**Low robot for carrying carts**

**Who and why**
- Small factories and warehouses that push one-tonne castered carts by hand, and order from our catalogue.
- They want a low mobile robot that drives under a cart, lifts it and takes it along a route of floor codes.

**Load**
- 1,000 kg, its centre within 80 mm of the robot's and up to 700 mm above the floor.
- Carts measure up to 1.2 x 0.8 m. Their flat underside is 280 mm up and needs support over at least 750 x 500 mm.
- Cart castors are carried at least 20 mm clear.

**Room**
- Passes between cart legs that stand 750 mm apart across and 1,050 mm lengthwise.
- Turns on the spot within a 1.2 m circle, while the cart keeps its heading.
- Mass 150 kg.

**Performance**
- 1.2 m/s or more, loaded.
- Full lift within 5 s. Loaded cart turned a quarter turn within 3 s.
- Four hours on a charge, from a 48 V battery.

**Site**
- Dry indoor floors with friction 0.6, slopes to 4%, steps to 4 mm.
- Floor codes are 40 mm square and up to 30 mm off the path. The same code is under each cart, up to 10 mm off.
- Our charging dock has two sprung contacts on its centre line, 58 and 86 mm above the floor.
- ISO 3691-4 for driverless trucks.

**Business**
- 300 a year.
- Catalogue price about €22,000, so at most €12,000 to make.
- We have a machine builder's workshop: machining, sheet work, welding, assembly and painting. Suppliers offer castings, forgings, mouldings, extrusions, gears, springs, printed parts and electronics.

## Design

**What a tonne asks of a 280 mm gap**

I first set the loads. With 1,000 kg on top and 170 kg allowed for the robot, the floor carries 11.5 kN. I size for a load centre 100 mm off and 800 mm up, and for slopes of 3 degrees, a little beyond the brief. A 4% slope takes 460 N, rolling at 2% takes 230 N, and starting at 0.5 m/s² takes 585 N. That is 1,275 N in all, which at a friction of 0.6 needs 2.1 kN on the driven wheels.

The deck must sit well below 280 mm to go in and well above it to carry. I choose 253 mm lowered and a 60 mm stroke: 27 mm of free room going in, 33 mm of lift on the cart.

**Steering while the cart stands still**

Four mecanum wheels would also keep the cart's heading, but each needs its own drive. Two driven wheels that steer by their speed difference, plus a turning deck, need three. The cost aim decides for those. The wheels' common axis crosses the turning axis, so the robot spins in place.

**Grip with and without the load**

Two driven wheels among four casters must stay pressed to the floor. Sprung drive wheels are the simple answer, but 2.1 kN of spring exceeds the empty robot's 1.6 kN and would lift it off its casters. So each driven wheel shares a rocker with a rear caster, and the load itself presses the wheel down. The frame stands on the front casters and on the two rocker pivots, 170 mm behind the wheels. With the full load the driven wheels carry 4.6 kN, the front casters 3.7 and the rear ones 3.2. A light coil spring adds grip when empty.

The pivots can't go further forward. With the load 100 mm aft, the front casters keep about 1.7 kN, and starting at 0.5 m/s² up 3 degrees takes 1.5 kN of that (1,000 kg x (0.5 + 0.51) m/s² x 0.73 m above the pivots / 0.5 m).

Each wheel is 180 mm across, with polyurethane moulded on an aluminium hub. Climbing steadily asks 690 N x 0.09 m / 2 = 31 N m a wheel, and starting uphill 57. A 750 W servo on an 18:1 right-angle reducer gives 39 N m rated, 115 peak and 1.5 m/s. The reducer's own bearings carry the wheel.

**Lifting in the middle**

Scissors pushed from the side would be flat, but lowered they stand at 15 degrees, and 10.3 kN of load would ask 10.3 / tan 15° = 38 kN of push. Four corner screws would need to run together, in corners that the casters and drivers fill. I take one central ball screw, 80 x 10, with a turning nut, and keep two scissor linkages as guides only. They take tilt and torque. The screw's head floats on a spherical bearing, so the nut sees little but thrust.

A 400 W servo with a 10:1 reducer and gears of 24, 34 and 60 teeth turns the nut at 25:1. Rated force is 1.27 N m x 25 x 0.92 x 0.86 x 2π / 0.010 m = 15.8 kN, at 20 mm/s. A ball screw runs back under load, so the motor has a brake: 2 N m x 25 on that lead holds 31 kN. One 100 x 150 x 24 ball bearing carries the nut's spindle. Its load goes through a 12 mm gear plate into two bearers and a cross beam, and from these into the side beams.

The screw is hollow, so it can come down round the floor reader, which stands on the turning axis. From 67 mm up it sees 134 mm across at 90 degrees. A code's half diagonal of 28 mm plus 30 mm of error fits in the 67 mm half width. The upper reader sees 88 mm across on a cart at 280 mm, enough for 28 + 10.

**The turning deck**

A crossed-roller ring 28 mm high takes thrust and tilt in one row; two separate bearings would cost height. A 400 W servo with 40:1 and a 24-tooth pinion on a 108-tooth ring gear gives 200 N m at 90 deg/s. A uniform 1.2 x 0.8 m load has 173 kg m², or 183 when 100 mm off centre. A quarter turn ends before full speed is reached: ramping up and down takes 2 x √(1.57 x 183 / 200) = 2.4 s. No cable crosses this joint.

The deck is 860 x 600 x 15 mm aluminium, routed, with pockets underneath that leave a 6 mm skin to save mass. With all the load on its two ends and its centre 100 mm off, 6.0 kN x 0.32 m on 480 x 15 mm of full section gives about 107 MPa, against a yield of 240; the peak at the ring's screw holes has to be worked out.

**Chassis and shells at 300 a year**

The chassis is S355, mostly laser-cut, welded, then drilled in a jig. With the load forward and the brakes on, the front casters carry about 8 kN. At a lever of 0.25 m, the two 6 x 75 side beams see 178 MPa, against 355. Fatigue of their welds is still to be calculated.

The shells could be pressed. If I allow €150,000 for tools, that is €500 a robot in the first year. Laser-cut 1.5 mm sheet with rolled corners needs no tool, so the shells are flat bands with plain rolled corners. They carry only panels, lights, covers and the charge contacts, so they are of aluminium: 3 kg, where steel would weigh 8. Where they are screwed to the frame, their holes are slots, 2 mm longer than wide, because a welded frame is never exact. Lenses and light holders, 1,200 of each a year, do justify moulds. Gears are hobbed from steel bought tempered.

Gearmotors, ball screw, bearings, casters, battery, drivers, scanner and both controllers are bought.

**People in the way**

From 1.5 m/s the robot rolls 0.23 m before it reacts and 1.61 m on a 0.7 m/s² ramp. With allowances that makes 2.36 m, so the scanner's field is 2.5 m long. A carried cart, though, reaches up to 250 mm beyond the bumper when turned askew, which asks 2.61 m: the field must grow, within the scanner's 3 m, or the speed drop. The cart's legs stand in the scan too, and the fields must be drawn to allow for them. The upper part of the front shell is a 45 degree V, so that the scanner sees past it on both sides. The rear has no scanner: the robot turns round to go back, and reverses only at 0.05 m/s, with a pressure-sensitive bumper. Stop buttons sit at both ends.

But a turning cart swings its corners through the blind rear at up to 1.13 m/s (0.72 m x 1.57 rad/s, the deck's full speed, which lighter carts and longer turns reach). A second safety scanner must watch there and stop the deck and the wheels; its place, fields and cost have to be worked out.

**Cables, assembly, service**

Cables run above the side beams in combs. The four that ride with the lift hang in a U between two clamps.

The lift is built on the bench and lowered in as a unit. Rockers, casters and electrics follow. The shells slide on from both ends, and the deck goes on last, screwed down through its eye. The battery slides out through a rear hatch, casters unscrew from below, and the lift motor's pinion has a hatch of its own.

**Check**

- 1,000 kg: lift force met, 15.8 kN against 10.3; wheel torque met, with peak torque for starting uphill. The whole load path is to be tested, the welded chassis first.
- Legs 750 mm apart across and 1,050 lengthwise: met, 670 x 940 over the bumpers.
- Turning circle: met, 1,084 mm against 1,200. The cart's heading is kept by the deck, and its legs, 645 mm from the axis, stand about 100 mm outside that circle.
- Under 280 mm: met, 253.
- Castors 20 mm clear: 33 mm less a deck sag that I estimate at 9 mm with the load on its ends, or 11 with its centre 80 mm off, leaves 22; to be tested, with the guides' tilt.
- Support area: met in outline, 854 x 594 over the mat; a circle of 241 mm round the eye carries nothing. The buyer must say whether carts may bridge it; a deck ring of 3 mm instead of 2 would shrink it to the 160 mm eye.
- Speed: met, 1.5 m/s against 1.2. Lift: met, 3 s plus ramps against 5. Quarter turn: met, 2.4 s against 3, with 400 N m of peak for friction and slopes.
- 48 V: met. Four hours: 1,152 Wh at an estimated 260 W gives 4.4 h; to be tested. Driving loaded non-stop takes 230 N x 1.2 m/s + 90 W at 24 V = 366 W, which gives 3.1 h before losses: if the buyer, still to be asked, needs that, the battery must grow.
- Slopes: by my estimate the tyres hold 0.83 m/s² downhill with the load forward, where the ramp asks 0.7; to be tested.
- Steps of 4 mm: to be tested. The 65 mm casters need a run-up of 0.2 m/s, and the bumpers clear the floor by only 13 mm.
- Codes: met, 58 mm within 67 below and 38 within 44 above. Dock: the contact strips are centred at 58 and 86 mm. A 5 mm screw hole for the lead in their middle would lie under the dock's contact, so it stands 17 mm aside and leaves plain copper for 14 mm to either side; to be tested, as is how far the thin aluminium hatch behind the strips gives under the dock's springs.
- Mass 150 kg: missed. Frame 82, rockers 21, wheels 5, casters 4, lift 16, scissors 10 and deck 26 make about 164 kg. With the second scanner some 15 kg must go. A base plate of 3 mm instead of 5 would save about 7 of its 18; where the other 8 kg come from, and what it all costs in stiffness and money, has to be worked out. Would the buyer take a robot above 150 kg?
- ISO 3691-4: to be assessed.
- €12,000: not costed, which must be done before release. Three drives for motion, untooled shells and bought units serve it.

I accept two more weak spots. The blind rear makes docking slow; I accept the lost time, not the danger. And two doweled pairs, deck with ring gear and gear plate with bearing housing, are reamed together and must be replaced as pairs.

Neither the second scanner nor the lighter frame is in the model that follows. Next:

1. Protect the rear and settle the front field. This holds up the release.
2. Test docking. This holds it up too.
3. Lighten the frame and hear the buyer. The release waits for the answer and, if that is no, for the lighter robot.
4. Cost the robot. This holds up the release as well.

design.py (build123d, millimetres) builds the pieces and their assembly, and ends with product, the parts list, where each made piece names the folder of its shop programs. Its other words: bodies: what moves as one, the first standing still; joins: how the copies of a body hold; joints: a tree, each at 0 in the pose drawn; stops: copies that meet at the end of a range; loops: pins that close a linkage; couples: gears, screws, belts and cables; rolls: how it runs on the floor; springs: their two ends; cables: drawn only; order: each copy with the way it comes from, and how far; show: about six seconds of the product at work; along: threaded on before the wire is fixed; carries: the load of its use; yearly: how many are made in a year; spec: the ratings, loads, sizes and flows of such a product; drives: what moves each axis; tools: tool points with their payload; unit: two parts of one bought reducer or screw; tolerances: datums, sizes and fits that matter, by piece. Part 1 of 5:

FILE: design.py
"""Low-profile jacking mobile robot, 1,000 kg: two driven wheels on rockers, a ball-screw lift and a turning deck."""

import math
from functools import cache

from build123d import *


UP, DOWN, RIGHT, LEFT, BACK, FRONT = (0, 0, 1), (0, 0, -1), (1, 0, 0), (-1, 0, 0), (0, 1, 0), (0, -1, 0)
SIDES = (1, -1)  # right, then left
CORNERS = ((1, -1), (-1, -1), (1, 1), (-1, 1))  # front right, front left, rear right, rear left
ON_Z = (Align.CENTER, Align.CENTER, Align.MIN)
UNDER_Z = (Align.CENTER, Align.CENTER, Align.MAX)
PITCH = {2.5: 0.45, 3: 0.5, 4: 0.7, 5: 0.8, 6: 1, 8: 1.25, 10: 1.5, 12: 1.75, 16: 2}  # ISO coarse threads
CLEAR = {2.5: 2.9, 3: 3.4, 4: 4.5, 5: 5.5, 6: 6.6, 8: 9, 10: 11, 12: 13.5}  # ISO 273 clearance holes
COUNTERBORE = {4: (8, 4.5), 5: (10, 5.5), 8: (15, 8.5)}  # for ISO 4762 heads
CLINCH = {3: (4.2, 6.3, 1.5), 4: (5.4, 7.9, 2), 6: (8.7, 11, 4)}  # self-clinching nuts: hole, body, height
BUSH_GRIP, DOWEL_GRIP, SLOT_PLAY = 0.05, 0.02, 2  # interference of bushes and dowels; what a slot adds for a welded frame's tolerance
BUSH_BORE, PIN_PLAY = 0.06, 0.04  # a bush comes this much over size and closes by 0.045 as it is pressed in; its pin is under size: 0.055 of running play
SUNK_HEAD = 2.24  # ISO 10642 head, in thread diameters
ROOT_R, BLEND_R, SHUT_OFF = 1, 4, 5  # mouldings: inside corners, blends, and the lean of faces where the mould shuts on itself
EDGE_BREAK = 0.3  # cut edges that a hand meets are broken so much before coating


def polar(radius, angle):
    return radius * math.cos(math.radians(angle)), radius * math.sin(math.radians(angle))


def circle_of(across, count, start=0, centre=(0, 0)):
    """The places of a bolt circle."""
    return [(centre[0] + x, centre[1] + y) for x, y in (polar(across / 2, start + 360 * k / count) for k in range(count))]


def four(x, y, centre=(0, 0)):
    return [(centre[0] + sx * x, centre[1] + sy * y) for sx, sy in CORNERS]


# ---- Shell
WIDTH, LENGTH, CORNER_R, SKIN = 650, 920, 80, 1.5
HALF_W, HALF_L = WIDTH / 2, LENGTH / 2
SEAM = 1  # between the front and the rear half
SHOULDER_Z, TOP_Z, RIM_T = 163, 212, 2
VEE, VEE_START, NOSE_Y = 450, -100, -361  # the upper shell's 45 degree faces lie on |x| + |y| = VEE
VEE_SIDE_R, VEE_NOSE_R, SLOT_HALF = 40, 80, 53
ARCH_R = 113
COVER_HALF, COVER_END, COVER_R = 296, 431, 55
OPENING_HALF, OPENING_FRONT, OPENING_REAR, OPENING_VEE = 150, -322, 215, 428
FRONT_COVER_SCREWS, REAR_COVER_SCREWS = [(200, -100), (200, -225), (255, -145)], [(200, 100), (230, 295), (230, 390)]  # in the right half
RIM_HALF, RIM_END, RIM_EAR = 275, 420, 15
SIDE_SCREW_Y, SIDE_SCREW_Z, END_SCREW_X, FRONT_SCREW_Z = (-347, -135, 135, 347), 58, 102, 36
LIGHT_Z, LIGHT_H, LIGHT_ARC, LENS_HALF, LENS_PROUD = 53, 20, 84, 52, 0.5
LENS_FLANGE = (55, 30, 2)  # half width, height, thickness
HOLDER_R, HOLDER_T, HOLDER_DRAFT = 68, 2, 3  # the floor of the trough behind each lens
STRIP, LAMP, LAMP_PITCH = (80, 12, 0.5), (5, 5, 1.5), 26  # the strip's arc, height and thickness; its three lamps stand so many degrees apart
WINDOW, WINDOW_Z = (90, 33), 140  # shows the scanner's status face
RADIO, RADIO_X, RADIO_Z, RADIO_SCREWS = (58, 108, 2), 189, 96, (23, 48)
RADIO_OPENING = (38, 84)
SPEAKER_Y, SPEAKER_Z = -281, 92
POCKET, POCKET_Y, POCKET_Z, POCKET_DEPTH, POCKET_TILT = (102, 66), 302, 164, 16, 17
POCKET_WALL, POCKET_STUD, SCREEN, SCREEN_BODY = 2.5, 63, (94, 58, 2.5), (84, 48, 18)
SERVICE, SERVICE_Y, SERVICE_Z, SERVICE_SCREW = (50, 50, 2), 330, 130, 19
BUMPER_OUT, BUMPER_Z, BUMPER_H, BUMPER_END, BUMPER_RAIL = 10, 13, 14, 275, (18, 4)
BUMPER_SCREWS = [(-315, 300), (-200, 450), (0, 450), (200, 450), (315, 300)]
CHAIN_AT = (314, 262)
DOOR, DOOR_Z, DOOR_SCREW, DOORWAY, REAR_SCREW_X = (300, 172), 117, (140, 58), (260, 194), 170  # the battery's hatch; its opening's width and top
REAR_PANEL, REAR_PANEL_AT, REAR_OPENING, REAR_BUTTON, REAR_PANEL_SCREW = (70, 96), (200, 151), (44, 82), 19, 28

# ---- Control panel
PANEL_HALF, PANEL_LOW, PANEL_HIGH, TONGUE_TOP, TONGUE_TIP, TONGUE_Z, PANEL_T = 143, 43, 144, 77, 63, 89, 2
PANEL_LAP = (160, 31, 150)  # the plate behind the shell: half width, lower and upper edge
PANEL_STUDS, STUD_HOLE = [(s * 152, z) for s in SIDES for z in (60, 136)], 5.5
BUTTON_X, BUTTON_Z, SWITCH_X, SWITCH_Z, BUTTON_HOLE = (-129, -96, 96, 129), 128, 112, 82, 22.3  # IEC 60947-5-1 D22 holes
OVAL, OVAL_AT, OVAL_BODY = (32, 17), (-42, 68), (26, 12)
PORTS, PORTS_AT = (63, 21), (38.5, 71.5)
PORT_SCREWS = [(-33.5, 15), (-12.5, 15), (12.5, 15), (-12.5, -15), (12.5, -15), (33.5, -15)]
PANEL_Y = -HALF_L + SKIN

# ---- Scanner
SCANNER_Y, SCANNER, SCANNER_LOW, SCANNER_BACK, HOOD_TOP, HOOD_R = -385, (106, 113, 47), 113, -330, 194, (42, 50)
SCANNER_SCREWS = four(40, 12, (0, SCANNER_LOW + 23))
BEZEL_FRONT, BEZEL_T, HOOD_SLOT = -455, 3, 90
STATUS_FACE, STATUS_SCREWS = (56, 32, 2), four(23, 10)

# ---- Chassis
FLOOR, BASE_T, PLATE = 30, 5, 6
BASE_Z = FLOOR - BASE_T
BEAM_X, BEAM_TOP, BEAM_END = 150, 105, 430
RIB_H, BEARER, GEAR_PLATE_Y = 32, (20, 25), (-105, 200)
BEARER_X = BEAM_X - BEARER[0] / 2
BEARER_SCREWS, BEARER_DOWEL, LIFTING_EYES = (-85, 20, 110), -40, (-190, 290)
TAB, TAB_FOOT, SHORT_TAB = (20, 38, 5), 24, (20, 12, 4)
CASTER_X, FRONT_CASTER_Y, REAR_CASTER_Y = 222, -350, 380
CASTER_H, CASTER_D, CASTER_TRAIL, CASTER_PLATE, CASTER_HOLES = 88, 65, 20, (90, 10), 35
CASTERS = [(s * CASTER_X, y) for y in (FRONT_CASTER_Y, REAR_CASTER_Y) for s in SIDES]
CASTER_SCREWS = four(CASTER_HOLES, CASTER_HOLES)  # they go in from below, so a caster is changed with the shells on
SEAT_HALF, SEAT_W, SEAT_BEND, CASTER_OPENING = 63, 128, 9, 124
RIB_Y = FRONT_CASTER_Y + SEAT_HALF

# ---- Drive wheels and rockers
WHEEL_D, WHEEL_W, WHEEL_X, TREAD, DISH_D, WHEEL_WEB = 180, 50, 273, 14, 128, (10, 20)
WHEEL_Z = WHEEL_D / 2
CROWN, CROWN_W = 6, 34  # a ridge on the hub keys the tread on, and leaves it 8 thick there
WHEEL_SPIGOT, WHEEL_SCREWS = 32, circle_of(50, 6)
NOTCH = ((266, 98), (160, 70))  # in the base, for the wheel and for its reducer
# The frame stands on the front casters and on the rockers' pivots. With 1,000 kg the driven wheels carry 4.6 of 11.5 kN, the front casters 3.7 and the rear ones 3.2.
# The load's centre lies within 100 of the deck's and 800 above the floor. Floors: dry, with a friction of 0.6; slopes to 3 degrees; steps to 5, crossed at 0.2 m/s or more.
# Braking, the tyres hold 1.8 m/s2; with the load forward 1.3, and downhill too 0.83. The safety ramp asks 0.7.
# Starting, with the load aft, the front casters stay down to 1.17 m/s2, and uphill to 0.66. The drivers ramp at 0.5.
PIVOT_Y, PIVOT_Z, ROCK = 170, 70, (-4, 2.2)  # the wheel follows a crest 19 high and a dip 10 deep between the casters; the stop meets before the rear bumper can reach the floor
ROCKER_X, ROCKER_T, ROCKER_EDGE, PAD_T, PAD_Y = 250, 12, 50, 12, 310
AXLE_D, JOURNAL_D, BOSS_D, BOSS_L, ROCKER_BUSH = 40, 30, 48, 48, (30, 34, 20, 42, 2)
AXLE_BEAM, AXLE_SPIGOT, AXLE_COLLAR = (28, BEARER[1]), 16, 8  # the beam passes under the lift and carries a stub axle on each end
BEARER_Y = (GEAR_PLATE_Y[0], PIVOT_Y - AXLE_BEAM[0] / 2)
BOSS_X = ROCKER_X + (ROCKER_T - BOSS_L) / 2
AXLE_SHOULDER, AXLE_END = BOSS_X - ROCKER_BUSH[4], BOSS_X + BOSS_L + ROCKER_BUSH[4] + 0.3
AXLE_BEAM_HALF = AXLE_SHOULDER - AXLE_COLLAR - 1
MOTOR_TILT, DRIVE_FRAME, DRIVE_PILOT, DRIVE_CIRCLE = 17, 90, 80, 100  # face of a 90 mm planetary reducer
FINGER_Y, FINGER_PLAY, STOP_TOP = (312, 348), 5, 122  # a finger of each caster pad ends the rocker's travel, in a window of the side beam
SPRING_AT, SPRING_D, SPRING_WIRE, SPRING_FREE, SPRING_COILS = (190, 308), 19, 3, 66, 11

# ---- Deck and turntable
STROKE, OVERRUN, LOW_HEIGHT = 60, 1, 253  # the hard stops lie one overrun beyond each end of the stroke
DECK, DECK_R, DECK_T, DECK_BEVEL, MAT_T, MAT_INSET = (600, 860), 80, 15, 2, 3, 3
DECK_TOP = LOW_HEIGHT + STROKE
DECK_Z = DECK_TOP - MAT_T - DECK_T
DECK_SKIN, DECK_POCKET_R = 6, 20  # pockets lighten the underside where it is little bent
DECK_POCKETS = [((20, 340), (150, 410)), ((170, 260), (280, 410)), ((220, 10), (280, 240))]  # corner to corner, in one quarter
RING_D, RING_T, EYE_D, DECK_HOLES, DECK_HOLE_D, RING_SCREWS = 240, 2, 160, [(0, -260), (0, 260)], 20, circle_of(200, 8)
SLEW, SLEW_SPLIT, SLEW_SINK = (115, 240, 28), 176, (14, 8.4)  # crossed-roller ring RU178X, counterbored from opposite sides
SLEW_INNER, SLEW_OUTER, DECK_DOWELS = circle_of(139, 12, 15), circle_of(217, 12, 15), circle_of(217, 2, 60)
MODULE, FACE, BACKLASH = 2.5, 18, 0.15
RING_TEETH, TURN_TEETH, TURN_ANGLE, RING_WEB, RING_SKIRT = 108, 24, -60, 8, 25
SLEW_Z = DECK_Z - RING_WEB - SLEW[2]
RING_GEAR_Z = DECK_Z - RING_WEB - RING_SKIRT
TURN_AT = polar(MODULE * (RING_TEETH + TURN_TEETH) / 2, TURN_ANGLE)
SERVO_FRAME, SERVO_PILOT, SERVO_CIRCLE, SERVO_SHAFT, SERVO_KEY = 60, 50, 70, 14, (5, 9.3)  # face of a 60 mm planetary reducer
TURN_PILOT, TURN_FLANGE, TURN_CIRCLE = 64, (86, 6), 79  # face of a 64 mm planetary reducer with flange output
OUTPUT_D, OUTPUT_SPIGOT, OUTPUT_HOLES = 40, (20, 5), circle_of(31.5, 8)  # ISO 9409-1-31.5: a dowel, then seven M5
# The home switch sees 1.5 far and lets go within 2.2. It lies flush in the lift plate, 0.8 under a hexagon head and 4.8 under the ring gear's face.
HOME_AT, HOME_HEAD, HOME_GAP = polar(127, -100), (10, 4), 0.8  # the screw stands in line with a tooth; its head: flats, height
GUARD_HALF, GUARD_FRONT, GUARD_R, GUARD_H, GUARD_HOLE = 142.5, -180, (135, 25), 32, 270  # the loaded deck turns clear of the band
GUARD_SCREWS = [(100, 135), (-100, 135), (-110, -122)]

# ---- Lift
LIFT_T, SEAT_T, PILOT_T, SEAT_D = 15, 17, 20, 164
LIFT_Z = SLEW_Z - SEAT_T
LIFT_HALF, LIFT_Y = 132, (-135, 202)
GEAR_PLATE_Z, GEAR_PLATE_T = FLOOR + BEARER[1], 12
PILLAR_Z = GEAR_PLATE_Z + GEAR_PLATE_T
GEAR_Z = GEAR_PLATE_Z - 3 - FACE
LIFT_TEETH, IDLER_TEETH, PINION_TEETH = 60, 34, 24
IDLER_Y = -MODULE * (LIFT_TEETH + IDLER_TEETH) / 2
LIFT_MOTOR_Y = IDLER_Y - MODULE * (IDLER_TEETH + PINION_TEETH) / 2
IDLER_NIPPLE = polar(MODULE * IDLER_TEETH / 2, 225)  # above its teeth; the idler carries the grease to both its mates
BEARING, BEARING_SHOULDER, BEARING_LIP = (100, 150, 24), 114, (139, 3)  # ISO 15: 6020, with its abutments
GRIP = 0.02  # interference of a rolling bearing's turning ring in its ground seat
BEARING_Z, PILLAR_H = PILLAR_Z + BEARING_LIP[1], BEARING_LIP[1] + BEARING[2]
PILLAR_D, PILLAR_SCREWS, PILLAR_DOWELS, CAP_T = 180, circle_of(166, 6, 30), circle_of(166, 2), 2
SCREW_D, SCREW_BORE, LEAD, NUT_D, NUT_L, NUT_PILOT, NUT_FLANGE = 80, 64, 10, 105, 58, 8, (145, 18)  # DIN 69051 80 x 10, hollow
NUT_SCREWS, NUT_NIPPLE = circle_of(125, 8, 22.5), polar(62.5, 180)
COLLAR, HEAD_GAP, HEAD_FLOOR = (92, 4), 2, 12  # the screw's head: its collar is the lower stop
SWIVEL, SLIDE_WASHER, CENTRE_HOLE, CENTRE_SINK = (15, 42, 15), (16, 30, 1.5), 14, (26, 12)  # spherical thrust bearing GE15-AW under a PTFE washer
SCREW_DOWELS, DOWEL_HOLE = circle_of(62, 2, 90), 9.5  # they take the screw's torque, and leave its head free to tilt and shift
STOP_WASHER, STOP_THREAD, STOP_PINS = (86, 9), (72, 1.5), circle_of(79, 2)
LOCK_PIN, LOCK_ANGLES, LOCK_MOUTH = (3, 10, 0.6), (30, 150, 270), 0.5  # ISO 8752 pins across the stop washer's thread: hole, length, wall; they lie as deep as the holes' chamfer
NUT_LOW = LIFT_Z - HEAD_GAP - COLLAR[1] - STROKE - OVERRUN - NUT_L
NUT_Z, SCREW_Z = NUT_LOW + NUT_PILOT, NUT_LOW - OVERRUN - STOP_WASHER[1]
SWIVEL_Z = LIFT_Z - SLIDE_WASHER[2] - SWIVEL[2]
SPINDLE_Z, SPINDLE_FLANGE_T, SPINDLE_BORE, SPINDLE_MOUTH = FLOOR + 5, 16, 88, 3  # its mouth is chamfered to clear the floor reader's lead
HUB_L, LIFT_KEY, KEY_DEPTH, SPINDLE_CLIP = 25, (8, 5, 20), 3, (98, 2.5, 2.7)  # snap ring SW 100: groove, thickness, groove's width
IDLER_BEARING, IDLER_LIP, IDLER_PILOT, IDLER_STUD = (17, 40, 12), 3, 14, 29  # 6203
SKIRT_D, SKIRT_H, SKIRT_T, SKIRT_BEND, SKIRT_HOLE, SKIRT_SCREWS = 152, 67, 1.5, 4, 100, circle_of(126, 3, 30)
BAR_L, BAR_T, BAR_X, BAR_GAP, BAR_R = 245, 14, 82, 2, (24, 25, 14)
TIE_D, TIE_SEAT, TIE_JOURNAL = 40, 30, 20
OUTER_BAR_X = BAR_X + BAR_T + BAR_GAP
BLOCK_X, UPPER_RAIL_X = OUTER_BAR_X + BAR_T + BAR_GAP, BAR_X + BAR_T + 1
BLOCK, BLOCK_AXIS, BLOCK_SCREW, TIE_BUSH, BAR_BUSH = (16, 60, 50), 26, 22, (20, 24, 16, 30, 1.5), (20, 24, 14)
RAIL_L, RAIL_SCREW, RAIL_Y, RAIL_SLOT, ROLLER = 90, 37, -54, (58, 30.1), (30, 14, 12)
TIE_Y, TIE_LOW, TIE_HIGH = 170, PILLAR_Z + BLOCK_AXIS, LIFT_Z - BLOCK_AXIS
BAR_ANGLE = math.degrees(math.asin((TIE_HIGH - TIE_LOW) / BAR_L))
ROLLER_Y = TIE_Y - polar(BAR_L, BAR_ANGLE)[0]
CROSS_Y, CROSS_Z = (TIE_Y + ROLLER_Y) / 2, (TIE_LOW + TIE_HIGH) / 2
BLOCK_SCREWS = [(s * (BLOCK_X + BLOCK[0] / 2), TIE_Y + k * BLOCK_SCREW) for s in SIDES for k in SIDES]
LOWER_RAIL_SCREWS = [(s * (BLOCK_X + BLOCK[0] / 2), RAIL_Y + k * RAIL_SCREW) for s in SIDES for k in SIDES]
UPPER_RAIL_SCREWS = [(s * (UPPER_RAIL_X + BLOCK[0] / 2), RAIL_Y + k * RAIL_SCREW) for s in SIDES for k in SIDES]
LIMIT_X, LIMIT_Y, LIMIT_SLOT, LIMIT_FOOT = -78, -112, (14.5, 8.5), [(-6, -16), (6, -16)]
FLAG_X, FLAG_Y, FLAG_Z, FLAG_H, FLAG_FOOT = -52, -98, 150, 12, [(0, -14), (0, -27)]
LIMITS = (FLAG_Z - STROKE, FLAG_Z + FLAG_H)  # the flag's edge reaches a switch at each end of the stroke
HATCH, HATCH_OPENING, HATCH_SCREWS = (100, 76, 2), 70, [(43, 0), (-43, 0)]  # under the lift motor's pinion and screws
CAMERA, CAMERA_FLANGE, CAMERA_SCREW, CAMERA_PLUG = (40, 34), (56, 4), 24.5, (10, 28, 22)  # its plug: width, reach, height
CABLE_GROOVE, GROOVE_ANGLE = (8, 9), -30

# ---- Electrics: all
BATTERY, BATTERY_Y, STRAP_Y, STRAP, STRAP_SCREW, STRAP_PLAY = (250, 170, 160), 341, (285, 385), (30, 2), 140, 0.5
BATTERY_BACK, BATTERY_STOP, BATTERY_STOP_X = BATTERY_Y + BATTERY[1] / 2, (70, 14, 4), 70
BATTERY_PLUG, BATTERY_PLUG_X, BATTERY_PLUG_Z, BATTERY_SCREWS = (44, 14, 26), 90, (165, 120), [(s * 58, BATTERY_BACK + 10) for s in SIDES]
CHARGE, CHARGE_Z, CHARGE_SCREW, CONTACT, CONTACT_Z, CONTACT_SCREW = (124, 60, 14), 72, 52, (76, 16, 8), (-14, 14), 30
CHARGE_WINDOW, LUG, LUG_POCKET = (86, 54), (10, 1.2, 7, 13), (26, 14)  # a lug's eye, its thickness, and its barrel's offset and length
LUG_X, LUG_POCKET_X = 17, 11  # beside the centre line, where the dock's contacts press on plain copper
TRAY, TRAY_AT, TRAY_SCREWS, STANDOFF = (144, 170, 3), (234, -190), four(65, 78), 8
DRIVER, DRIVER_X, DRIVER_SCREW, DRIVER_PITCH = (32, 120, 78), (-52, -2), 66, 19
THIRD, THIRD_X, THIRD_Y, THIRD_SCREW = (40, 56, 60), 40, 42, 34  # two more units stand in a row on each tray
TRAY_Z = FLOOR + STANDOFF
BOARD, BOARD_AT, BOARD_SCREWS = (130, 90, 1.6), (0, -383), four(60, 40)  # it lies dry under the scanner and the shoulder
BOARD_PLUGS = {"controller": (-30, 37), "safety": (0, 37), "supply": (34, 37), "right drives": (57, 22), "rear shell": (57, 0), "left drives": (-57, 22), "front shell": (-57, -16)}
CONTROLLER, CONTROLLER_AT, CONTROLLER_SCREW, CONTROLLER_PITCH = (76, 104, 48), (-92, -213), 58, (24, 16)
SAFETY, SAFETY_SCREWS, SAFETY_PITCH = (84, 45, 85), [(s * 30, FLOOR + 18) for s in SIDES], (13, 14)  # it is screwed to the cross rib
SHELL_SOCKET, SOCKET_SCREW, SOCKETS_AT = (24, 36, 40), 24, [(-100, -306), (200, 270)]  # where each shell's leads unplug
LENS_Z, VIEW, FUNNEL_D, FUNNEL_T, FUNNEL_LEDGE, DRAFT = 67, 45, 62, 2, 4, 1  # the floor reader stands on the turning axis, inside the ball screw, and sees 134 across
FUNNEL_HOLE, FUNNEL_FOOT, FUNNEL_SCREWS, FUNNEL_SLOT, FUNNEL_TONGUE, SLOT_ANGLE = 100, (126, 3), circle_of(114, 4), (11, 107), 24, 225
LEAD_D, LEAD_R, LEAD_PINCH, LEAD_EYE, CHANNEL_END, CHANNEL_RIB = 5, 25, 0.3, 18, 82, 2.2  # the reader's lead, and where it leaves its plug; its other plug passes an eye at the slot's end
STAND_FOOT = [(-40, 22), (40, 22)]
LANE_X, INNER_LANE_X = BEAM_X, 141  # the cables run above the side beams, 11 clear of the scissors' nuts and 8 of the gearmotors; beside the battery they lie further in
CHARGER_LANE, THIN_LANES, POWER_LANES, ARCH, ENCODER_LANE = 99, (109, 114, 119), (128, 139), 152, 168  # and at what heights
COMB_Y, COMB_T, COMB_SCREW_Z, COMB_FOOT = (15, 95, 215), 12, 86, 14  # the scissors' nut travels between the first two
GROMMET = (6, 12, 16, 2)  # bore, hole, flange and its thickness
LOOP = {"motor": (7, -10), "encoder": (6, -1.5), "reader": (5, 6), "home": (3, 12)}  # the cables that ride with the lift: diameter, place in the clamp
LOOP_Y, LOOP_Z, LOOP_CENTRE_Z = (-133, -258), (196, 152), 140  # the clamps on the lift and on the beam; the centre of the hanging bend
CLAMP, CLAMP_SCREW, CLAMP_PINCH, CLAMP_PLATE_T, CLAMP_REACH = (12, 50, 12), 20, 0.4, 4, 53.5


# ---- Drawing aids
def outline(points):
    """A face within corners (x, y), or (x, y, radius) where they are round."""
    runs = []
    for before, here, after in zip([points[-1], *points], points, [*points[1:], points[0]]):
        p = Vector(*here[:2])
        u, v = (Vector(*before[:2]) - p).normalized(), (Vector(*after[:2]) - p).normalized()
        r, half = (*here, 0)[2], math.radians(u.get_angle(v)) / 2
        runs.append([p + u * r / math.tan(half), p + (u + v).normalized() * (r / math.sin(half) - r), p + v * r / math.tan(half)] if r else [p])
    edges = []
    for run, following in zip(runs, [*runs[1:], runs[0]]):
        edges += [Edge.make_three_point_arc(*run)] if len(run) == 3 else []
        edges += [Edge.make_line(run[-1], following[0])] if (run[-1] - following[0]).length > 1e-6 else []
    face = Face(Wire(edges))
    return face if face.normal_at().Z > 0 else -face


def both_sides(half):
    """Corners of a shape that is symmetric in x, from those of its right half."""
    return [*half, *[(-x, *rest) for x, *rest in reversed(half)]]


def strip(path, thickness):
    """The section of bent sheet, which lies to the left of a path of (x, y) or (x, y, inside radius)."""
    ways = [(Vector(*b[:2]) - Vector(*a[:2])).normalized() for a, b in zip(path, path[1:])]
    near, far = [], []
    for here, a, b in zip(path, [ways[0], *ways], [*ways, ways[-1]]):
        over = Vector(*here[:2]) + Vector(-a.Y - b.Y, a.X + b.X) * (thickness / (1 + a.dot(b)))
        r, turns_left = (*here, 0)[2], a.cross(b).Z > 0
        near.append((*here[:2], r and r + thickness * turns_left))
        far.append((over.X, over.Y, r and r + thickness * (not turns_left)))
    return outline(near + far[::-1])


def chamfered(profile):
    """A turned profile of (r, z), or (r, z, chamfer), with its chamfers as corners."""
    points = []
    for before, here, after in zip([profile[-1], *profile], profile, [*profile[1:], profile[0]]):
        p, size = Vector(*here[:2]), (*here, 0)[2]
        points += [tuple(p + (Vector(*q[:2]) - p).normalized() * size)[:2] for q in (before, after)] if size else [here[:2]]
    return points


def section(profile):
    """A turned profile, ready to revolve about z."""
    return Plane.XZ * outline(chamfered(profile))


def ring(inside, outside, low, high, edge=0):
    """The profile of a plain ring."""
    return [(inside / 2, low, edge), (outside / 2, low, edge), (outside / 2, high, edge), (inside / 2, high, edge)]


def aim(at, way, across=None):
    """The place at a point whose z axis runs that way."""
    return Plane(origin=at, z_dir=way, x_dir=across or (BACK if way[0] else RIGHT)).location


def drill(spots, d, depth, way=DOWN, point=0):
    """Holes from the spots, that way, in the piece being built; a blind one ends in a point of that angle."""
    with Locations(*[aim(spot, way) for spot in spots]):
        Cylinder(d / 2, depth, align=ON_Z, mode=Mode.SUBTRACT)
        if point:
            with Locations((0, 0, depth)):
                Cone(d / 2, 0, d / 2 / math.tan(math.radians(point / 2)), align=ON_Z, mode=Mode.SUBTRACT)


def tap(spots, d, depth, way=DOWN, point=118):
    """Blind threads, drilled two and a half pitches deeper."""
    drill(spots, d, depth, way)
    drill(spots, round(d - PITCH[d] + 0.01, 1), depth + 2.5 * PITCH[d], way, point)


def at_z(spots, z):
    return [(x, y, z) for x, y in spots]


def shifted(spots, by):
    return [(x + by[0], y + by[1]) for x, y in spots]


def teeth(count):
    """The outline of a 20 degree involute spur gear, with a tooth on +x."""
    pitch = MODULE * count / 2
    base, tip, root = pitch * math.cos(math.radians(20)), pitch + MODULE, pitch - 1.25 * MODULE
    involute = lambda r: math.tan(a := math.acos(min(base / r, 1))) - a
    half = lambda r: math.degrees((math.pi * MODULE / 2 - BACKLASH) / (2 * pitch) + involute(pitch) - involute(r))
    foot, blend = max(base, root + 0.3 * MODULE), math.degrees(0.25 * MODULE / root)
    radii = [foot + (tip - foot) * k / 4 for k in range(5)]
    edges, step = [], 360 / count
    for middle in (k * step for k in range(count)):
        rising, falling = ([polar(r, middle + s * half(r)) for r in radii[::-s]] for s in (-1, 1))
        start, end, following = (polar(root, middle + a) for a in (-half(foot) - blend, half(foot) + blend, step - half(foot) - blend))
        fillets = [polar(root + 0.3 * (foot - root), middle + s * (half(foot) + 0.3 * blend)) for s in (-1, 1)]
        edges += [Edge.make_three_point_arc(start, fillets[0], rising[0]), Edge.make_spline(rising), Edge.make_three_point_arc(rising[-1], polar(tip, middle), falling[0])]
        edges += [Edge.make_spline(falling), Edge.make_three_point_arc(falling[-1], fillets[1], end), Edge.make_three_point_arc(end, polar(root, middle + step / 2), following)]
    return Face(Wire(edges))


def tip_radius(count):
    return MODULE * (count / 2 + 1)


def cut_teeth(count):
    """Cuts the tooth gaps into the blank being built."""
    extrude(Face(Wire.make_circle(tip_radius(count) + 5), [teeth(count).outer_wire()]), FACE, UP, mode=Mode.SUBTRACT)


def cut_keyway(width, reach, length):
    """Cuts a DIN 6885 keyway, on +x, into the hub being built."""
    Box(reach, width, length, align=(Align.MIN, Align.CENTER, Align.MIN), mode=Mode.SUBTRACT)


# ---- Chassis
SPRINGS = [(s * SPRING_AT[0], SPRING_AT[1]) for s in SIDES]
TRAY_POSTS = [spot for s in SIDES for spot in shifted(TRAY_SCREWS, (s * TRAY_AT[0], TRAY_AT[1]))]
STRAP_SCREWS = [(s * STRAP_SCREW, y) for y in STRAP_Y for s in SIDES]
BUMPER_SPOTS = [(x, s * y) for s in (-1, 1) for x, y in BUMPER_SCREWS]
CONTROLLER_SCREWS = [(CONTROLLER_AT[0], CONTROLLER_AT[1] + s * CONTROLLER_SCREW) for s in SIDES]
SOCKET_SCREWS = [(x + s * SOCKET_SCREW, y) for x, y in SOCKETS_AT for s in SIDES]
BASE_THREADS = {
    3: shifted(BOARD_SCREWS, BOARD_AT),
    4: [*BUMPER_SPOTS, CHAIN_AT, *TRAY_POSTS, *CONTROLLER_SCREWS, *SOCKET_SCREWS, *FUNNEL_SCREWS, *shifted(HATCH_SCREWS, (0, LIFT_MOTOR_Y))],
    5: [*STRAP_SCREWS, *BATTERY_SCREWS, *shifted(STAND_FOOT, (0, SCANNER_BACK))],
    6: SPRINGS,
}
BUMPER_LEADS = [(-100, -418), (-INNER_LANE_X + 2, 418)]
BEAM_CLAMP_SCREWS = [(LOOP_Y[1] + s * CLAMP_SCREW, LOOP_Z[1] - CLAMP_REACH) for s in SIDES]


def make_base_plate():
    (wheel_x, wheel_y), (drive_x, drive_y) = NOTCH
    side = [(HALF_W, wheel_y, 2), (wheel_x, wheel_y, 6), (wheel_x, drive_y, 6), (drive_x, drive_y, 10)]
    with BuildPart() as part:
        with BuildSketch():
            add(outline(both_sides([(HALF_W, -HALF_L, CORNER_R), *[(x, -y, r) for x, y, r in side], *side[::-1], (HALF_W, HALF_L, CORNER_R)])))
            with Locations(*CASTERS):
                Circle(CASTER_OPENING / 2, mode=Mode.SUBTRACT)
            Circle(FUNNEL_HOLE / 2, mode=Mode.SUBTRACT)  # the floor reader looks through here
            with Locations(polar(FUNNEL_SLOT[1] / 2, SLOT_ANGLE)):
                SlotCenterToCenter(FUNNEL_SLOT[1], FUNNEL_SLOT[0], rotation=SLOT_ANGLE, mode=Mode.SUBTRACT)  # its lead passes under the lift gear
            with Locations(polar(FUNNEL_SLOT[1], SLOT_ANGLE)):
                Circle(LEAD_EYE / 2, mode=Mode.SUBTRACT)
            with Locations((0, BATTERY_Y)):
                RectangleRounded(BATTERY[0] - 50, BATTERY[1] - 50, 20, mode=Mode.SUBTRACT)  # closed by the battery's case
            with Locations((0, LIFT_MOTOR_Y)):
                RectangleRounded(HATCH_OPENING, HATCH_OPENING, 8, mode=Mode.SUBTRACT)  # the lift motor's pinion and screws are reached through here
            with Locations(*BUMPER_LEADS):
                Circle(GROMMET[1] / 2, mode=Mode.SUBTRACT)
        extrude(amount=BASE_T)
        for d, spots in BASE_THREADS.items():
            drill(at_z(spots, BASE_T), d, BASE_T)
    return part.part


def rocked(y, z, angle):
    """Where a point of a rocker lies when that has swung by the angle."""
    return tuple(Vector(y - PIVOT_Y, z - PIVOT_Z).rotate(Axis.Z, angle) + Vector(PIVOT_Y, PIVOT_Z))[:2]


COMB_SCREWS = [(y, COMB_SCREW_Z) for y in COMB_Y]


def make_side_beam():
    front, high, seat, ear = FRONT_CASTER_Y - SEAT_HALF - PLATE, BEAM_TOP - FLOOR, CASTER_H + PLATE - FLOOR, STOP_TOP - FLOOR
    ends = (FINGER_Y[0] - FINGER_PLAY, FINGER_Y[1] + FINGER_PLAY)
    window = [*[(*rocked(y, CASTER_H, ROCK[0]), 3) for y in ends], *[(*rocked(y, CASTER_H + PAD_T, ROCK[1]), 3) for y in ends[::-1]]]
    with BuildPart() as part:
        with BuildSketch(Plane.YZ):
            add(outline([(front, 0), (BEAM_END, 0), (BEAM_END, 25, 5), (ends[1] + 15, ear, 15), (ends[0] - 10, ear, 15), (ends[0] - 30, high, 15),
                         (RIB_Y, high, 30), (RIB_Y - 40, seat + 5, 30), (front, seat + 5, 5)]))
            add(Pos(0, -FLOOR) * outline(window), mode=Mode.SUBTRACT)
            with Locations((PIVOT_Y, 0)):
                RectangleRounded(AXLE_BEAM[0] + 1, 2 * AXLE_BEAM[1], 0.5, mode=Mode.SUBTRACT)
            with Locations((PIVOT_Y, PIVOT_Z - FLOOR)):
                Circle(AXLE_SPIGOT / 2 + 0.15, mode=Mode.SUBTRACT)
            with Locations(*[(y, high - 34) for y in LIFTING_EYES]):
                Circle(10, mode=Mode.SUBTRACT)
        extrude(amount=PLATE)
        drill([(0, y, z - FLOOR) for y, z in COMB_SCREWS], CLEAR[5], PLATE, RIGHT)
        drill([(0, y, z - FLOOR) for y, z in BEAM_CLAMP_SCREWS], 4, PLATE, RIGHT)
    return part.part


def make_cross_rib():
    with BuildPart() as part:
        with BuildSketch(Plane.XZ):
            add(outline(both_sides([(BEAM_X, 0), (BEAM_X, RIB_H)])))
            with Locations(*shifted(SAFETY_SCREWS, (0, -FLOOR))):
                Circle(CLEAR[4] / 2, mode=Mode.SUBTRACT)
        extrude(amount=-PLATE)
    return part.part


def make_bearer():
    wide, high = BEARER
    with BuildPart() as part:
        with Locations((0, sum(BEARER_Y) / 2, 0)):
            Box(wide, BEARER_Y[1] - BEARER_Y[0], high, align=ON_Z)
        drill([(0, y, high) for y in BEARER_SCREWS], 8, high)
        drill([(0, BEARER_DOWEL, high)], 8 - DOWEL_GRIP, high)
    return part.part


def make_caster_seat():
    high = CASTER_H - FLOOR
    with BuildPart() as part:
        with BuildSketch(Plane.YZ.offset(BEAM_X + PLATE - CASTER_X)):
            add(strip([(-SEAT_HALF, 0), (-SEAT_HALF, high, SEAT_BEND), (SEAT_HALF, high, SEAT_BEND), (SEAT_HALF, 0)], PLATE))
        extrude(amount=SEAT_W)
        drill(at_z(CASTER_SCREWS, high + PLATE), 8, PLATE)
    return part.part


AXLE_BEAM_SCREWS = [(s * BEARER_X, 0, AXLE_BEAM[1]) for s in SIDES]


def make_axle_beam():  # it also carries the rear of the gear plate
    with BuildPart() as part:
        Box(2 * AXLE_BEAM_HALF, *AXLE_BEAM, align=ON_Z)
        drill(AXLE_BEAM_SCREWS, 8, AXLE_BEAM[1])
    return part.part


STUB_X, AXLE_THREAD = BEAM_X + PLATE, 24
STUB_SHOULDER, STUB_END, STUB_FLAT = AXLE_SHOULDER - STUB_X, AXLE_END - STUB_X, PIVOT_Z - FLOOR - AXLE_BEAM[1]
AXLE = [(0, -PLATE), (AXLE_SPIGOT / 2, -PLATE, 1), (AXLE_SPIGOT / 2, 0), (AXLE_D / 2, 0, 0.5), (AXLE_D / 2, STUB_SHOULDER, 0.5),
        ((JOURNAL_D - PIN_PLAY) / 2, STUB_SHOULDER), ((JOURNAL_D - PIN_PLAY) / 2, STUB_END, 1), (0, STUB_END)]


def make_stub_axle():  # its spigot stands in the side beam, and its flat is welded on the axle beam
    with BuildPart() as part:
        revolve(section(AXLE), Axis.Z)
        with Locations((-STUB_FLAT, 0, 0)):
            Box(AXLE_D, AXLE_D, STUB_SHOULDER - AXLE_COLLAR, align=(Align.MAX, Align.CENTER, Align.MIN), mode=Mode.SUBTRACT)
        tap([(0, 0, STUB_END)], 10, AXLE_THREAD, DOWN, 140)
    return part.part


def make_shell_tab():
    with BuildPart() as part:
        with BuildSketch(Plane.YZ):
            add(strip([(-TAB_FOOT, 0), (0, 0, 1.5 * TAB[2]), (0, TAB[1])], TAB[2]))
        extrude(amount=TAB[0] / 2, both=True)
        drill([(0, 0, SIDE_SCREW_Z - FLOOR)], 5, TAB[2], FRONT)
    return part.part


def make_panel_tab():
    with BuildPart() as part:
        with BuildSketch(Plane.XZ):
            add(outline(both_sides([(SHORT_TAB[0] / 2, 0), (SHORT_TAB[0] / 2, SHORT_TAB[1], 3)])))
        extrude(amount=SHORT_TAB[2])
        drill([(0, 0, FRONT_SCREW_Z - FLOOR)], 4, SHORT_TAB[2], FRONT)
    return part.part


def make_battery_stop():
    with BuildPart() as part:
        with BuildSketch(Plane.XZ):
            add(outline(both_sides([(BATTERY_STOP[0] / 2, 0), (BATTERY_STOP[0] / 2, BATTERY_STOP[1], 4)])))
        extrude(amount=BATTERY_STOP[2])
    return part.part


def make_motor_hatch():
    with BuildPart() as part:
        with BuildSketch():
            RectangleRounded(*HATCH[:2], 6)
        extrude(amount=HATCH[2])
        drill(at_z(HATCH_SCREWS, HATCH[2]), CLEAR[4], HATCH[2])
    return part.part


# ---- Rockers and wheels
DRIVE_SCREWS = circle_of(DRIVE_CIRCLE, 4, 45 + MOTOR_TILT, (0, WHEEL_Z))


def make_rocker_plate():
    cheek, lobe, pad_top = 58, BOSS_D / 2 + 10, CASTER_H + PAD_T
    lower = [(-cheek, WHEEL_Z - cheek, 25), (cheek, WHEEL_Z - cheek, 15), (75, ROCKER_EDGE, 10), (PIVOT_Y - 45, ROCKER_EDGE, 10), (PIVOT_Y - 22, PIVOT_Z - lobe, 20)]
    lower += [(PIVOT_Y + 22, PIVOT_Z - lobe, 20), (PIVOT_Y + 45, ROCKER_EDGE, 10), (PAD_Y, ROCKER_EDGE, 1), (PAD_Y, pad_top), (REAR_CASTER_Y, pad_top)]
    upper = [(REAR_CASTER_Y, pad_top + 16, 8), (PAD_Y - 5, pad_top + 40, 60), (PIVOT_Y, 124, 200), (cheek - 20, WHEEL_Z + cheek, 40), (-cheek, WHEEL_Z + cheek, 25)]
    with BuildPart() as part:
        with BuildSketch(Plane.YZ):
            add(outline(lower + upper))
            with Locations((0, WHEEL_Z)):
                Circle(DRIVE_PILOT / 2, mode=Mode.SUBTRACT)
            with Locations((PIVOT_Y, PIVOT_Z)):
                Circle(BOSS_D / 2 + 0.15, mode=Mode.SUBTRACT)
            with Locations(*DRIVE_SCREWS):
                Circle(CLEAR[8] / 2, mode=Mode.SUBTRACT)
            with Locations(*[(PIVOT_Y + s * 78, WHEEL_Z) for s in SIDES]):
                SlotOverall(64, 32, mode=Mode.SUBTRACT)
        extrude(amount=ROCKER_T)
    return part.part


BOSS = ring(ROCKER_BUSH[1], BOSS_D, 0, BOSS_L, 0.8)


def make_rocker_boss():
    with BuildPart() as part:
        revolve(section(BOSS), Axis.Z)
    return part.part


PAD_SPRING = (SPRING_AT[0] - CASTER_X, SPRING_AT[1] - REAR_CASTER_Y)


def make_caster_pad():  # turned over for the left side
    half, front, tongue = CASTER_PLATE[0] / 2 + 4, PAD_Y - REAR_CASTER_Y, PAD_SPRING[1] - 13
    tip, (near, far) = BEAM_X + 0.5 - CASTER_X, [y - REAR_CASTER_Y for y in FINGER_Y]
    finger = [(-half, far, 6), (tip, far, 1), (tip, near, 1), (-half, near, 6)]
    with BuildPart() as part:
        with BuildSketch():
            add(outline([(-half, tongue, 10), (PAD_SPRING[0] + 16, tongue, 10), (10, front, 10), (half + 4, front, 2), (half + 4, half, 10), (-half, half, 10), *finger]))
            with Locations(*CASTER_SCREWS):
                Circle(4, mode=Mode.SUBTRACT)
            with Locations(PAD_SPRING):
                Circle(5, mode=Mode.SUBTRACT)
        extrude(amount=PAD_T)
    return part.part


def make_rocker_spring():  # a coil spring, drawn as the sleeve that its coils fill
    with BuildPart() as part:
        revolve(section(ring(SPRING_D - 2 * SPRING_WIRE, SPRING_D, 0, CASTER_H - FLOOR)), Axis.Z)
    return part.part


RIM_R = WHEEL_D / 2 - TREAD
RIM = [(RIM_R, (WHEEL_W - CROWN_W) / 2 - 1), (RIM_R + CROWN, (WHEEL_W - CROWN_W) / 2), (RIM_R + CROWN, (WHEEL_W + CROWN_W) / 2), (RIM_R, (WHEEL_W + CROWN_W) / 2 + 1)]
HUB = [(WHEEL_SPIGOT / 2, WHEEL_WEB[0], 0.8), (DISH_D / 2, WHEEL_WEB[0], 2), (DISH_D / 2, 0, 1), (RIM_R, 0, 0.5), *RIM, (RIM_R, WHEEL_W, 0.5), (DISH_D / 2, WHEEL_W, 1.5),
       (DISH_D / 2, WHEEL_WEB[1], 4), (WHEEL_SPIGOT / 2, WHEEL_WEB[1], 0.5)]


def make_wheel_hub():
    with BuildPart() as part:
        revolve(section(HUB), Axis.Z)
        drill(at_z(WHEEL_SCREWS, WHEEL_WEB[1]), CLEAR[8], WHEEL_WEB[1])
    return part.part


def make_tyre():
    with BuildPart() as part:
        with BuildSketch(Plane.XZ):
            add(outline([(RIM_R, 1), (WHEEL_D / 2, 2, 4), (WHEEL_D / 2, WHEEL_W - 2, 4), (RIM_R, WHEEL_W - 1), *RIM[::-1]]))
        revolve(axis=Axis.Z)
    return part.part


# ---- Lift
LIFT_MOTOR_SCREWS = circle_of(SERVO_CIRCLE, 4, 45, (0, LIFT_MOTOR_Y))
TURN_MOTOR_SCREWS = circle_of(TURN_CIRCLE, 8, 22.5, TURN_AT)
GEAR_PLATE_SCREWS = [(s * BEARER_X, y) for s in SIDES for y in (*BEARER_SCREWS, PIVOT_Y)]
GEAR_PLATE_DOWELS = [(s * BEARER_X, BEARER_DOWEL) for s in SIDES]
LIMIT_SCREWS, FLAG_SCREWS = shifted(LIMIT_FOOT, (LIMIT_X, LIMIT_Y)), shifted(FLAG_FOOT, (FLAG_X, FLAG_Y))
CAMERA_SCREWS, UPPER_CAMERA_SCREWS, LOWER_CAMERA_SCREWS = (circle_of(2 * CAMERA_SCREW, 2, 90 + turn) for turn in (0, GROOVE_ANGLE, SLOT_ANGLE))
GEAR_NIPPLE = (IDLER_NIPPLE[0], IDLER_Y + IDLER_NIPPLE[1])

def make_gear_plate():
    edge, nose, (front, rear) = BEAM_X - 2, LIFT_MOTOR_Y - 36, GEAR_PLATE_Y
    right = [(80, 130, 20), (104, rear, 5), (edge, rear, 5), (edge, front, 5), (42, front, 15), (42, nose, 10)]
    left = [(-42, nose, 10), (-42, LIMIT_Y - 26, 8), (LIMIT_X - 16, LIMIT_Y - 26, 5), (LIMIT_X - 16, front, 10), (-edge, front, 5), (-edge, rear, 5), (-104, rear, 5), (-80, 130, 20)]
    with BuildPart() as part:
        with BuildSketch():
            add(outline(right + left))
            Circle(BEARING_SHOULDER / 2 + 2, mode=Mode.SUBTRACT)
        extrude(amount=GEAR_PLATE_T)
        for d, spots in ((SERVO_PILOT, [(0, LIFT_MOTOR_Y)]), (IDLER_PILOT, [(0, IDLER_Y)]), (6, [*PILLAR_SCREWS, GEAR_NIPPLE]), (6 - DOWEL_GRIP, PILLAR_DOWELS), (4, LIMIT_SCREWS), (8, GEAR_PLATE_DOWELS),
                         (CLEAR[8], GEAR_PLATE_SCREWS + BLOCK_SCREWS + LOWER_RAIL_SCREWS), (CLEAR[5], LIFT_MOTOR_SCREWS)):
            drill(at_z(spots, 0), d, GEAR_PLATE_T, UP)
        drill(at_z(LIFT_MOTOR_SCREWS, 0), *COUNTERBORE[5], UP)
    return part.part


PILLAR = [(BEARING_LIP[0] / 2, 0, 0.5), (PILLAR_D / 2, 0, 0.5), (PILLAR_D / 2, PILLAR_H, 0.5), (BEARING[1] / 2, PILLAR_H, 1), (BEARING[1] / 2, BEARING_LIP[1]), (BEARING_LIP[0] / 2, BEARING_LIP[1])]


def make_pillar():  # its lip lies on the gear plate and touches the bearing's outer ring only
    with BuildPart() as part:
        revolve(section(PILLAR), Axis.Z)
        drill(at_z(PILLAR_SCREWS, 0), CLEAR[6], PILLAR_H, UP)
        drill(at_z(PILLAR_DOWELS, 0), 6, PILLAR_H, UP)
    return part.part


def make_pillar_cap():
    with BuildPart() as part:
        with BuildSketch():
            Circle(PILLAR_D / 2)
            Circle(BEARING_LIP[0] / 2, mode=Mode.SUBTRACT)
        extrude(amount=CAP_T)
        drill(at_z(PILLAR_SCREWS, 0), CLEAR[6], CAP_T, UP)
    return part.part


SPINDLE_H, JOURNAL, JOURNAL_L = NUT_Z - SPINDLE_Z, BEARING[0] + GRIP, BEARING_Z + BEARING[2] - SPINDLE_Z
NUT_FLOOR, UNDER_FLANGE = SPINDLE_H - NUT_PILOT - 0.5, SPINDLE_H - SPINDLE_FLANGE_T
SPINDLE = [(SPINDLE_BORE / 2, 0, SPINDLE_MOUTH), (JOURNAL / 2, 0, 1), (JOURNAL / 2, JOURNAL_L), (BEARING_SHOULDER / 2, JOURNAL_L, 0.5), (BEARING_SHOULDER / 2, UNDER_FLANGE), (NUT_FLANGE[0] / 2, UNDER_FLANGE, 0.5),
           (NUT_FLANGE[0] / 2, SPINDLE_H, 0.5), (NUT_D / 2, SPINDLE_H, 0.8), (NUT_D / 2, NUT_FLOOR), (SPINDLE_BORE / 2, NUT_FLOOR, 0.5)]
KEY_AT, CLIP_Z = BEARING_Z - 2 - LIFT_KEY[2] / 2 - SPINDLE_Z, BEARING_Z - HUB_L - SPINDLE_CLIP[1]
SPINDLE_GROOVE, KEYWAY_L = (CLIP_Z - SPINDLE_Z, CLIP_Z - SPINDLE_Z + SPINDLE_CLIP[2]), LIFT_KEY[2] + 0.2


def make_spindle():
    with BuildPart() as part:
        revolve(section(SPINDLE), Axis.Z)
        revolve(section(ring(SPINDLE_CLIP[0], BEARING_SHOULDER, *SPINDLE_GROOVE)), Axis.Z, mode=Mode.SUBTRACT)
        with BuildSketch(Plane.YZ.offset(BEARING[0] / 2 - KEY_DEPTH)):
            with Locations((0, KEY_AT)):
                SlotOverall(KEYWAY_L, LIFT_KEY[0], rotation=90)
        extrude(amount=2 * KEY_DEPTH, mode=Mode.SUBTRACT)
        drill(at_z(NUT_SCREWS, SPINDLE_H), 12, SPINDLE_FLANGE_T)
    return part.part


HUB_TOP, HUB_BORE, CLIP_ROOM = BEARING_Z - GEAR_Z, JOURNAL + 0.03, 124
LIFT_GEAR = [(CLIP_ROOM / 2, 0, 0.5), (tip_radius(LIFT_TEETH), 0), (tip_radius(LIFT_TEETH), FACE), (BEARING_SHOULDER / 2, FACE, 1), (BEARING_SHOULDER / 2, HUB_TOP, 0.5),
             (HUB_BORE / 2, HUB_TOP, 0.8), (HUB_BORE / 2, HUB_TOP - HUB_L, 0.5), (CLIP_ROOM / 2, HUB_TOP - HUB_L, 1)]
LIFT_KEY_REACH = BEARING[0] / 2 + LIFT_KEY[1] - KEY_DEPTH + 0.3


def make_lift_gear():
    with BuildPart() as part:
        revolve(section(LIFT_GEAR), Axis.Z)
        cut_teeth(LIFT_TEETH)
        cut_keyway(LIFT_KEY[0], LIFT_KEY_REACH, HUB_TOP)
    return part.part


IDLER_SEAT = IDLER_BEARING[1] - GRIP
IDLER = [(IDLER_SEAT / 2, 0, 0.8), (tip_radius(IDLER_TEETH), 0), (tip_radius(IDLER_TEETH), FACE), (17, FACE, 0.5), (17, FACE - IDLER_LIP), (IDLER_SEAT / 2, FACE - IDLER_LIP)]


def make_idler_gear():
    with BuildPart() as part:
        revolve(section(IDLER), Axis.Z)
        cut_teeth(IDLER_TEETH)
    return part.part


IDLER_COLLAR = GEAR_PLATE_Z - GEAR_Z - FACE + IDLER_LIP
CLIP_GROOVE = (16.2, -IDLER_COLLAR - IDLER_BEARING[2] - 1.1, 1.1)  # DIN 471 17 x 1: diameter, lower flank, width
IDLER_AXLE = [(0, CLIP_GROOVE[1] - 2.4), (IDLER_BEARING[0] / 2, CLIP_GROOVE[1] - 2.4, 0.6), (IDLER_BEARING[0] / 2, -IDLER_COLLAR), (11, -IDLER_COLLAR, 0.3), (11, 0, 0.3), (IDLER_PILOT / 2 - 0.01, 0),
              (IDLER_PILOT / 2 - 0.01, GEAR_PLATE_T - 2, 0.5), (6, GEAR_PLATE_T - 2), (6, IDLER_STUD, 1.1), (0, IDLER_STUD)]


def make_idler_axle():  # threaded M12
    with BuildPart() as part:
        revolve(section(IDLER_AXLE), Axis.Z)
        revolve(section(ring(CLIP_GROOVE[0], 20, CLIP_GROOVE[1], CLIP_GROOVE[1] + CLIP_GROOVE[2])), Axis.Z, mode=Mode.SUBTRACT)
    return part.part


LIFT_PINION = [(SERVO_SHAFT / 2, 0, 0.5), (tip_radius(PINION_TEETH), 0), (tip_radius(PINION_TEETH), FACE), (SERVO_SHAFT / 2, FACE, 0.5)]


def make_lift_pinion():
    with BuildPart() as part:
        revolve(section(LIFT_PINION), Axis.Z)
        cut_teeth(PINION_TEETH)
        cut_keyway(*SERVO_KEY, FACE)
    return part.part


SPIGOT_D = OUTPUT_SPIGOT[0] - 0.02
TURN_PINION = [(0, -OUTPUT_SPIGOT[1]), (SPIGOT_D / 2, -OUTPUT_SPIGOT[1], 0.5), (SPIGOT_D / 2, 0), (tip_radius(TURN_TEETH), 0), (tip_radius(TURN_TEETH), FACE), (0, FACE)]


def make_turn_pinion():  # bolted on the reducer's output flange
    with BuildPart() as part:
        revolve(section(TURN_PINION), Axis.Z)
        cut_teeth(TURN_TEETH)
        drill(at_z(OUTPUT_HOLES[:1], FACE), 5 - DOWEL_GRIP, FACE)
        drill(at_z(OUTPUT_HOLES[1:], FACE), CLEAR[5], FACE)
    return part.part


STOP_RING = ring(STOP_THREAD[0], STOP_WASHER[0], 0, STOP_WASHER[1], 0.3)
LOCK_HOLES = [Plane(origin=(*polar(STOP_WASHER[0] / 2, angle), STOP_WASHER[1] / 2), x_dir=UP, z_dir=(*polar(1, angle), 0)) for angle in LOCK_ANGLES]
LOCK_DEPTH = (STOP_WASHER[0] - SCREW_BORE) / 2 + 1


def make_stop_washer():  # the upper stop: it is screwed on the ball screw's foot, M72 x 1.5, is pinned there, and meets the nut
    with BuildPart() as part:
        revolve(section(STOP_RING), Axis.Z)
        drill(at_z(STOP_PINS, 0), 3, STOP_WASHER[1], UP)  # for a pin spanner
        with Locations(*LOCK_HOLES):
            CounterSinkHole(LOCK_PIN[0] / 2, LOCK_PIN[0] / 2 + LOCK_MOUTH, LOCK_DEPTH, counter_sink_angle=90)
    return part.part


def make_skirt():  # lies bottom down; it hangs the other way up
    with BuildPart() as part:
        with BuildSketch(Plane.XZ):
            add(strip([(SKIRT_HOLE / 2, 0), (SKIRT_D / 2, 0, SKIRT_BEND), (SKIRT_D / 2, SKIRT_H)], SKIRT_T))
        revolve(axis=Axis.Z)
        drill([(x, -y, 0) for x, y in SKIRT_SCREWS], CLEAR[4], SKIRT_T, UP)
    return part.part


def make_scissor_bar():
    eye, waist, tip = BAR_R
    with BuildPart() as part:
        with BuildSketch():
            add(outline([(-eye, -eye, eye - 1), (BAR_L / 2, -waist, 200), (BAR_L + tip, -tip, tip - 1), (BAR_L + tip, tip, tip - 1), (BAR_L / 2, waist, 200), (-eye, eye, eye - 1)]))
            Circle(TIE_SEAT / 2 + 0.15, mode=Mode.SUBTRACT)
        extrude(amount=BAR_T)
        drill([(BAR_L / 2, 0, BAR_T)], BAR_BUSH[1], BAR_T)
        drill([(BAR_L, 0, BAR_T)], ROLLER[2], BAR_T)
    return part.part


TIE_SHOULDER, TIE_END = BLOCK_X - TIE_BUSH[4] - 0.2, BLOCK_X + BLOCK[0] - 3


def tie(bar_x):
    """The profile of a shaft that makes the left and the right bar move as one; they are welded against its shoulders."""
    journal = (TIE_JOURNAL - PIN_PLAY) / 2
    half = [(0, -TIE_END), (journal, -TIE_END, 0.8), (journal, -TIE_SHOULDER), (TIE_SEAT / 2, -TIE_SHOULDER, 0.5), (TIE_SEAT / 2, -bar_x), (TIE_D / 2, -bar_x, 0.5)]
    return half + [(r, -z, *c) for r, z, *c in half[::-1]]


def make_tie_shaft():
    with BuildPart() as part:
        revolve(section(tie(BAR_X)), Axis.Z)
    return part.part


def make_upper_tie_shaft():
    with BuildPart() as part:
        revolve(section(tie(OUTER_BAR_X)), Axis.Z)
    return part.part


BLOCK_THREAD = 16


def make_pivot_block():
    with BuildPart() as part:
        Box(*BLOCK, align=ON_Z)
        drill([(BLOCK[0] / 2, 0, BLOCK_AXIS)], TIE_BUSH[1], BLOCK[0], LEFT)
        tap([(0, s * BLOCK_SCREW, 0) for s in SIDES], 8, BLOCK_THREAD, UP)
    return part.part


def make_roller_rail():
    with BuildPart() as part:
        Box(BLOCK[0], RAIL_L, BLOCK[2], align=ON_Z)
        with BuildSketch(Plane.YZ):
            with Locations((0, BLOCK_AXIS)):
                SlotOverall(*RAIL_SLOT)
        extrude(amount=BLOCK[0], both=True, mode=Mode.SUBTRACT)
        tap([(0, s * RAIL_SCREW, 0) for s in SIDES], 8, BLOCK_THREAD, UP)
    return part.part


PAD_HALF = TURN_FLANGE[0] / 2 + 4
LIFT_OUTLINE = [(-LIFT_HALF, LIFT_Y[0], 15), (TURN_AT[0] - PAD_HALF, LIFT_Y[0], 9), (TURN_AT[0] - PAD_HALF, TURN_AT[1] - PAD_HALF, 44), (LIFT_HALF, TURN_AT[1] - PAD_HALF, 30),
                (LIFT_HALF, LIFT_Y[1], 5), (-LIFT_HALF, LIFT_Y[1], 5)]
GROOVE_ENDS = [polar(r, GROOVE_ANGLE) for r in (CAMERA_PLUG[1] + 6, LIFT_HALF + 28)]
LIFT_CLAMP_SCREWS, CLAMP_THREAD = [(LIFT_HALF, LOOP_Y[0] + s * CLAMP_SCREW, LOOP_Z[0] + CLAMP_REACH - LIFT_Z) for s in SIDES], 8


def make_lift_plate():
    with BuildPart() as part:
        extrude(outline(LIFT_OUTLINE), LIFT_T, UP)
        Cylinder(SEAT_D / 2, SEAT_T, align=ON_Z)  # carries the slewing ring's inner ring only
        Cylinder(SLEW[0] / 2 - 0.02, PILOT_T, align=ON_Z)
        chamfer(part.edges().group_by(Axis.Z)[-1], 0.5)
        with BuildSketch(Plane.XY.offset(CABLE_GROOVE[1])):
            with Locations(Vector(GROOVE_ENDS[0]) / 2 + Vector(GROOVE_ENDS[1]) / 2):
                SlotCenterToCenter(math.dist(*GROOVE_ENDS), CABLE_GROOVE[0], rotation=GROOVE_ANGLE)  # for the upper reader's cable
        extrude(amount=PILOT_T, mode=Mode.SUBTRACT)
        for d, spots in ((TURN_PILOT, [TURN_AT]), (CENTRE_HOLE, [(0, 0)]), (DOWEL_HOLE, SCREW_DOWELS), (8, [*SLEW_INNER, HOME_AT]), (4, SKIRT_SCREWS + FLAG_SCREWS + GUARD_SCREWS), (3, UPPER_CAMERA_SCREWS)):
            drill(at_z(spots, PILOT_T), d, PILOT_T)
        drill([(0, 0, PILOT_T)], *CENTRE_SINK)
        for d, spots in ((8, BLOCK_SCREWS + UPPER_RAIL_SCREWS), (4, TURN_MOTOR_SCREWS)):
            drill(at_z(spots, LIFT_T), CLEAR[d], LIFT_T)
            drill(at_z(spots, LIFT_T), *COUNTERBORE[d])
        tap(LIFT_CLAMP_SCREWS, 4, CLAMP_THREAD, LEFT)
    return part.part


def make_limit_bracket():
    with BuildPart() as part:
        with BuildSketch(Plane.YZ):
            add(strip([(-24, 0), (0, 0, 3), (0, LIMITS[1] + 12 - PILLAR_Z)], 3))
        extrude(amount=12, both=True)
        drill(at_z(LIMIT_FOOT, 3), CLEAR[4], 3)
        with BuildSketch(Plane.XZ):
            with Locations(*[(0, z - PILLAR_Z) for z in LIMITS]):
                SlotOverall(*LIMIT_SLOT, rotation=90)  # each switch is set 3 up or down
        extrude(amount=3, mode=Mode.SUBTRACT)
    return part.part
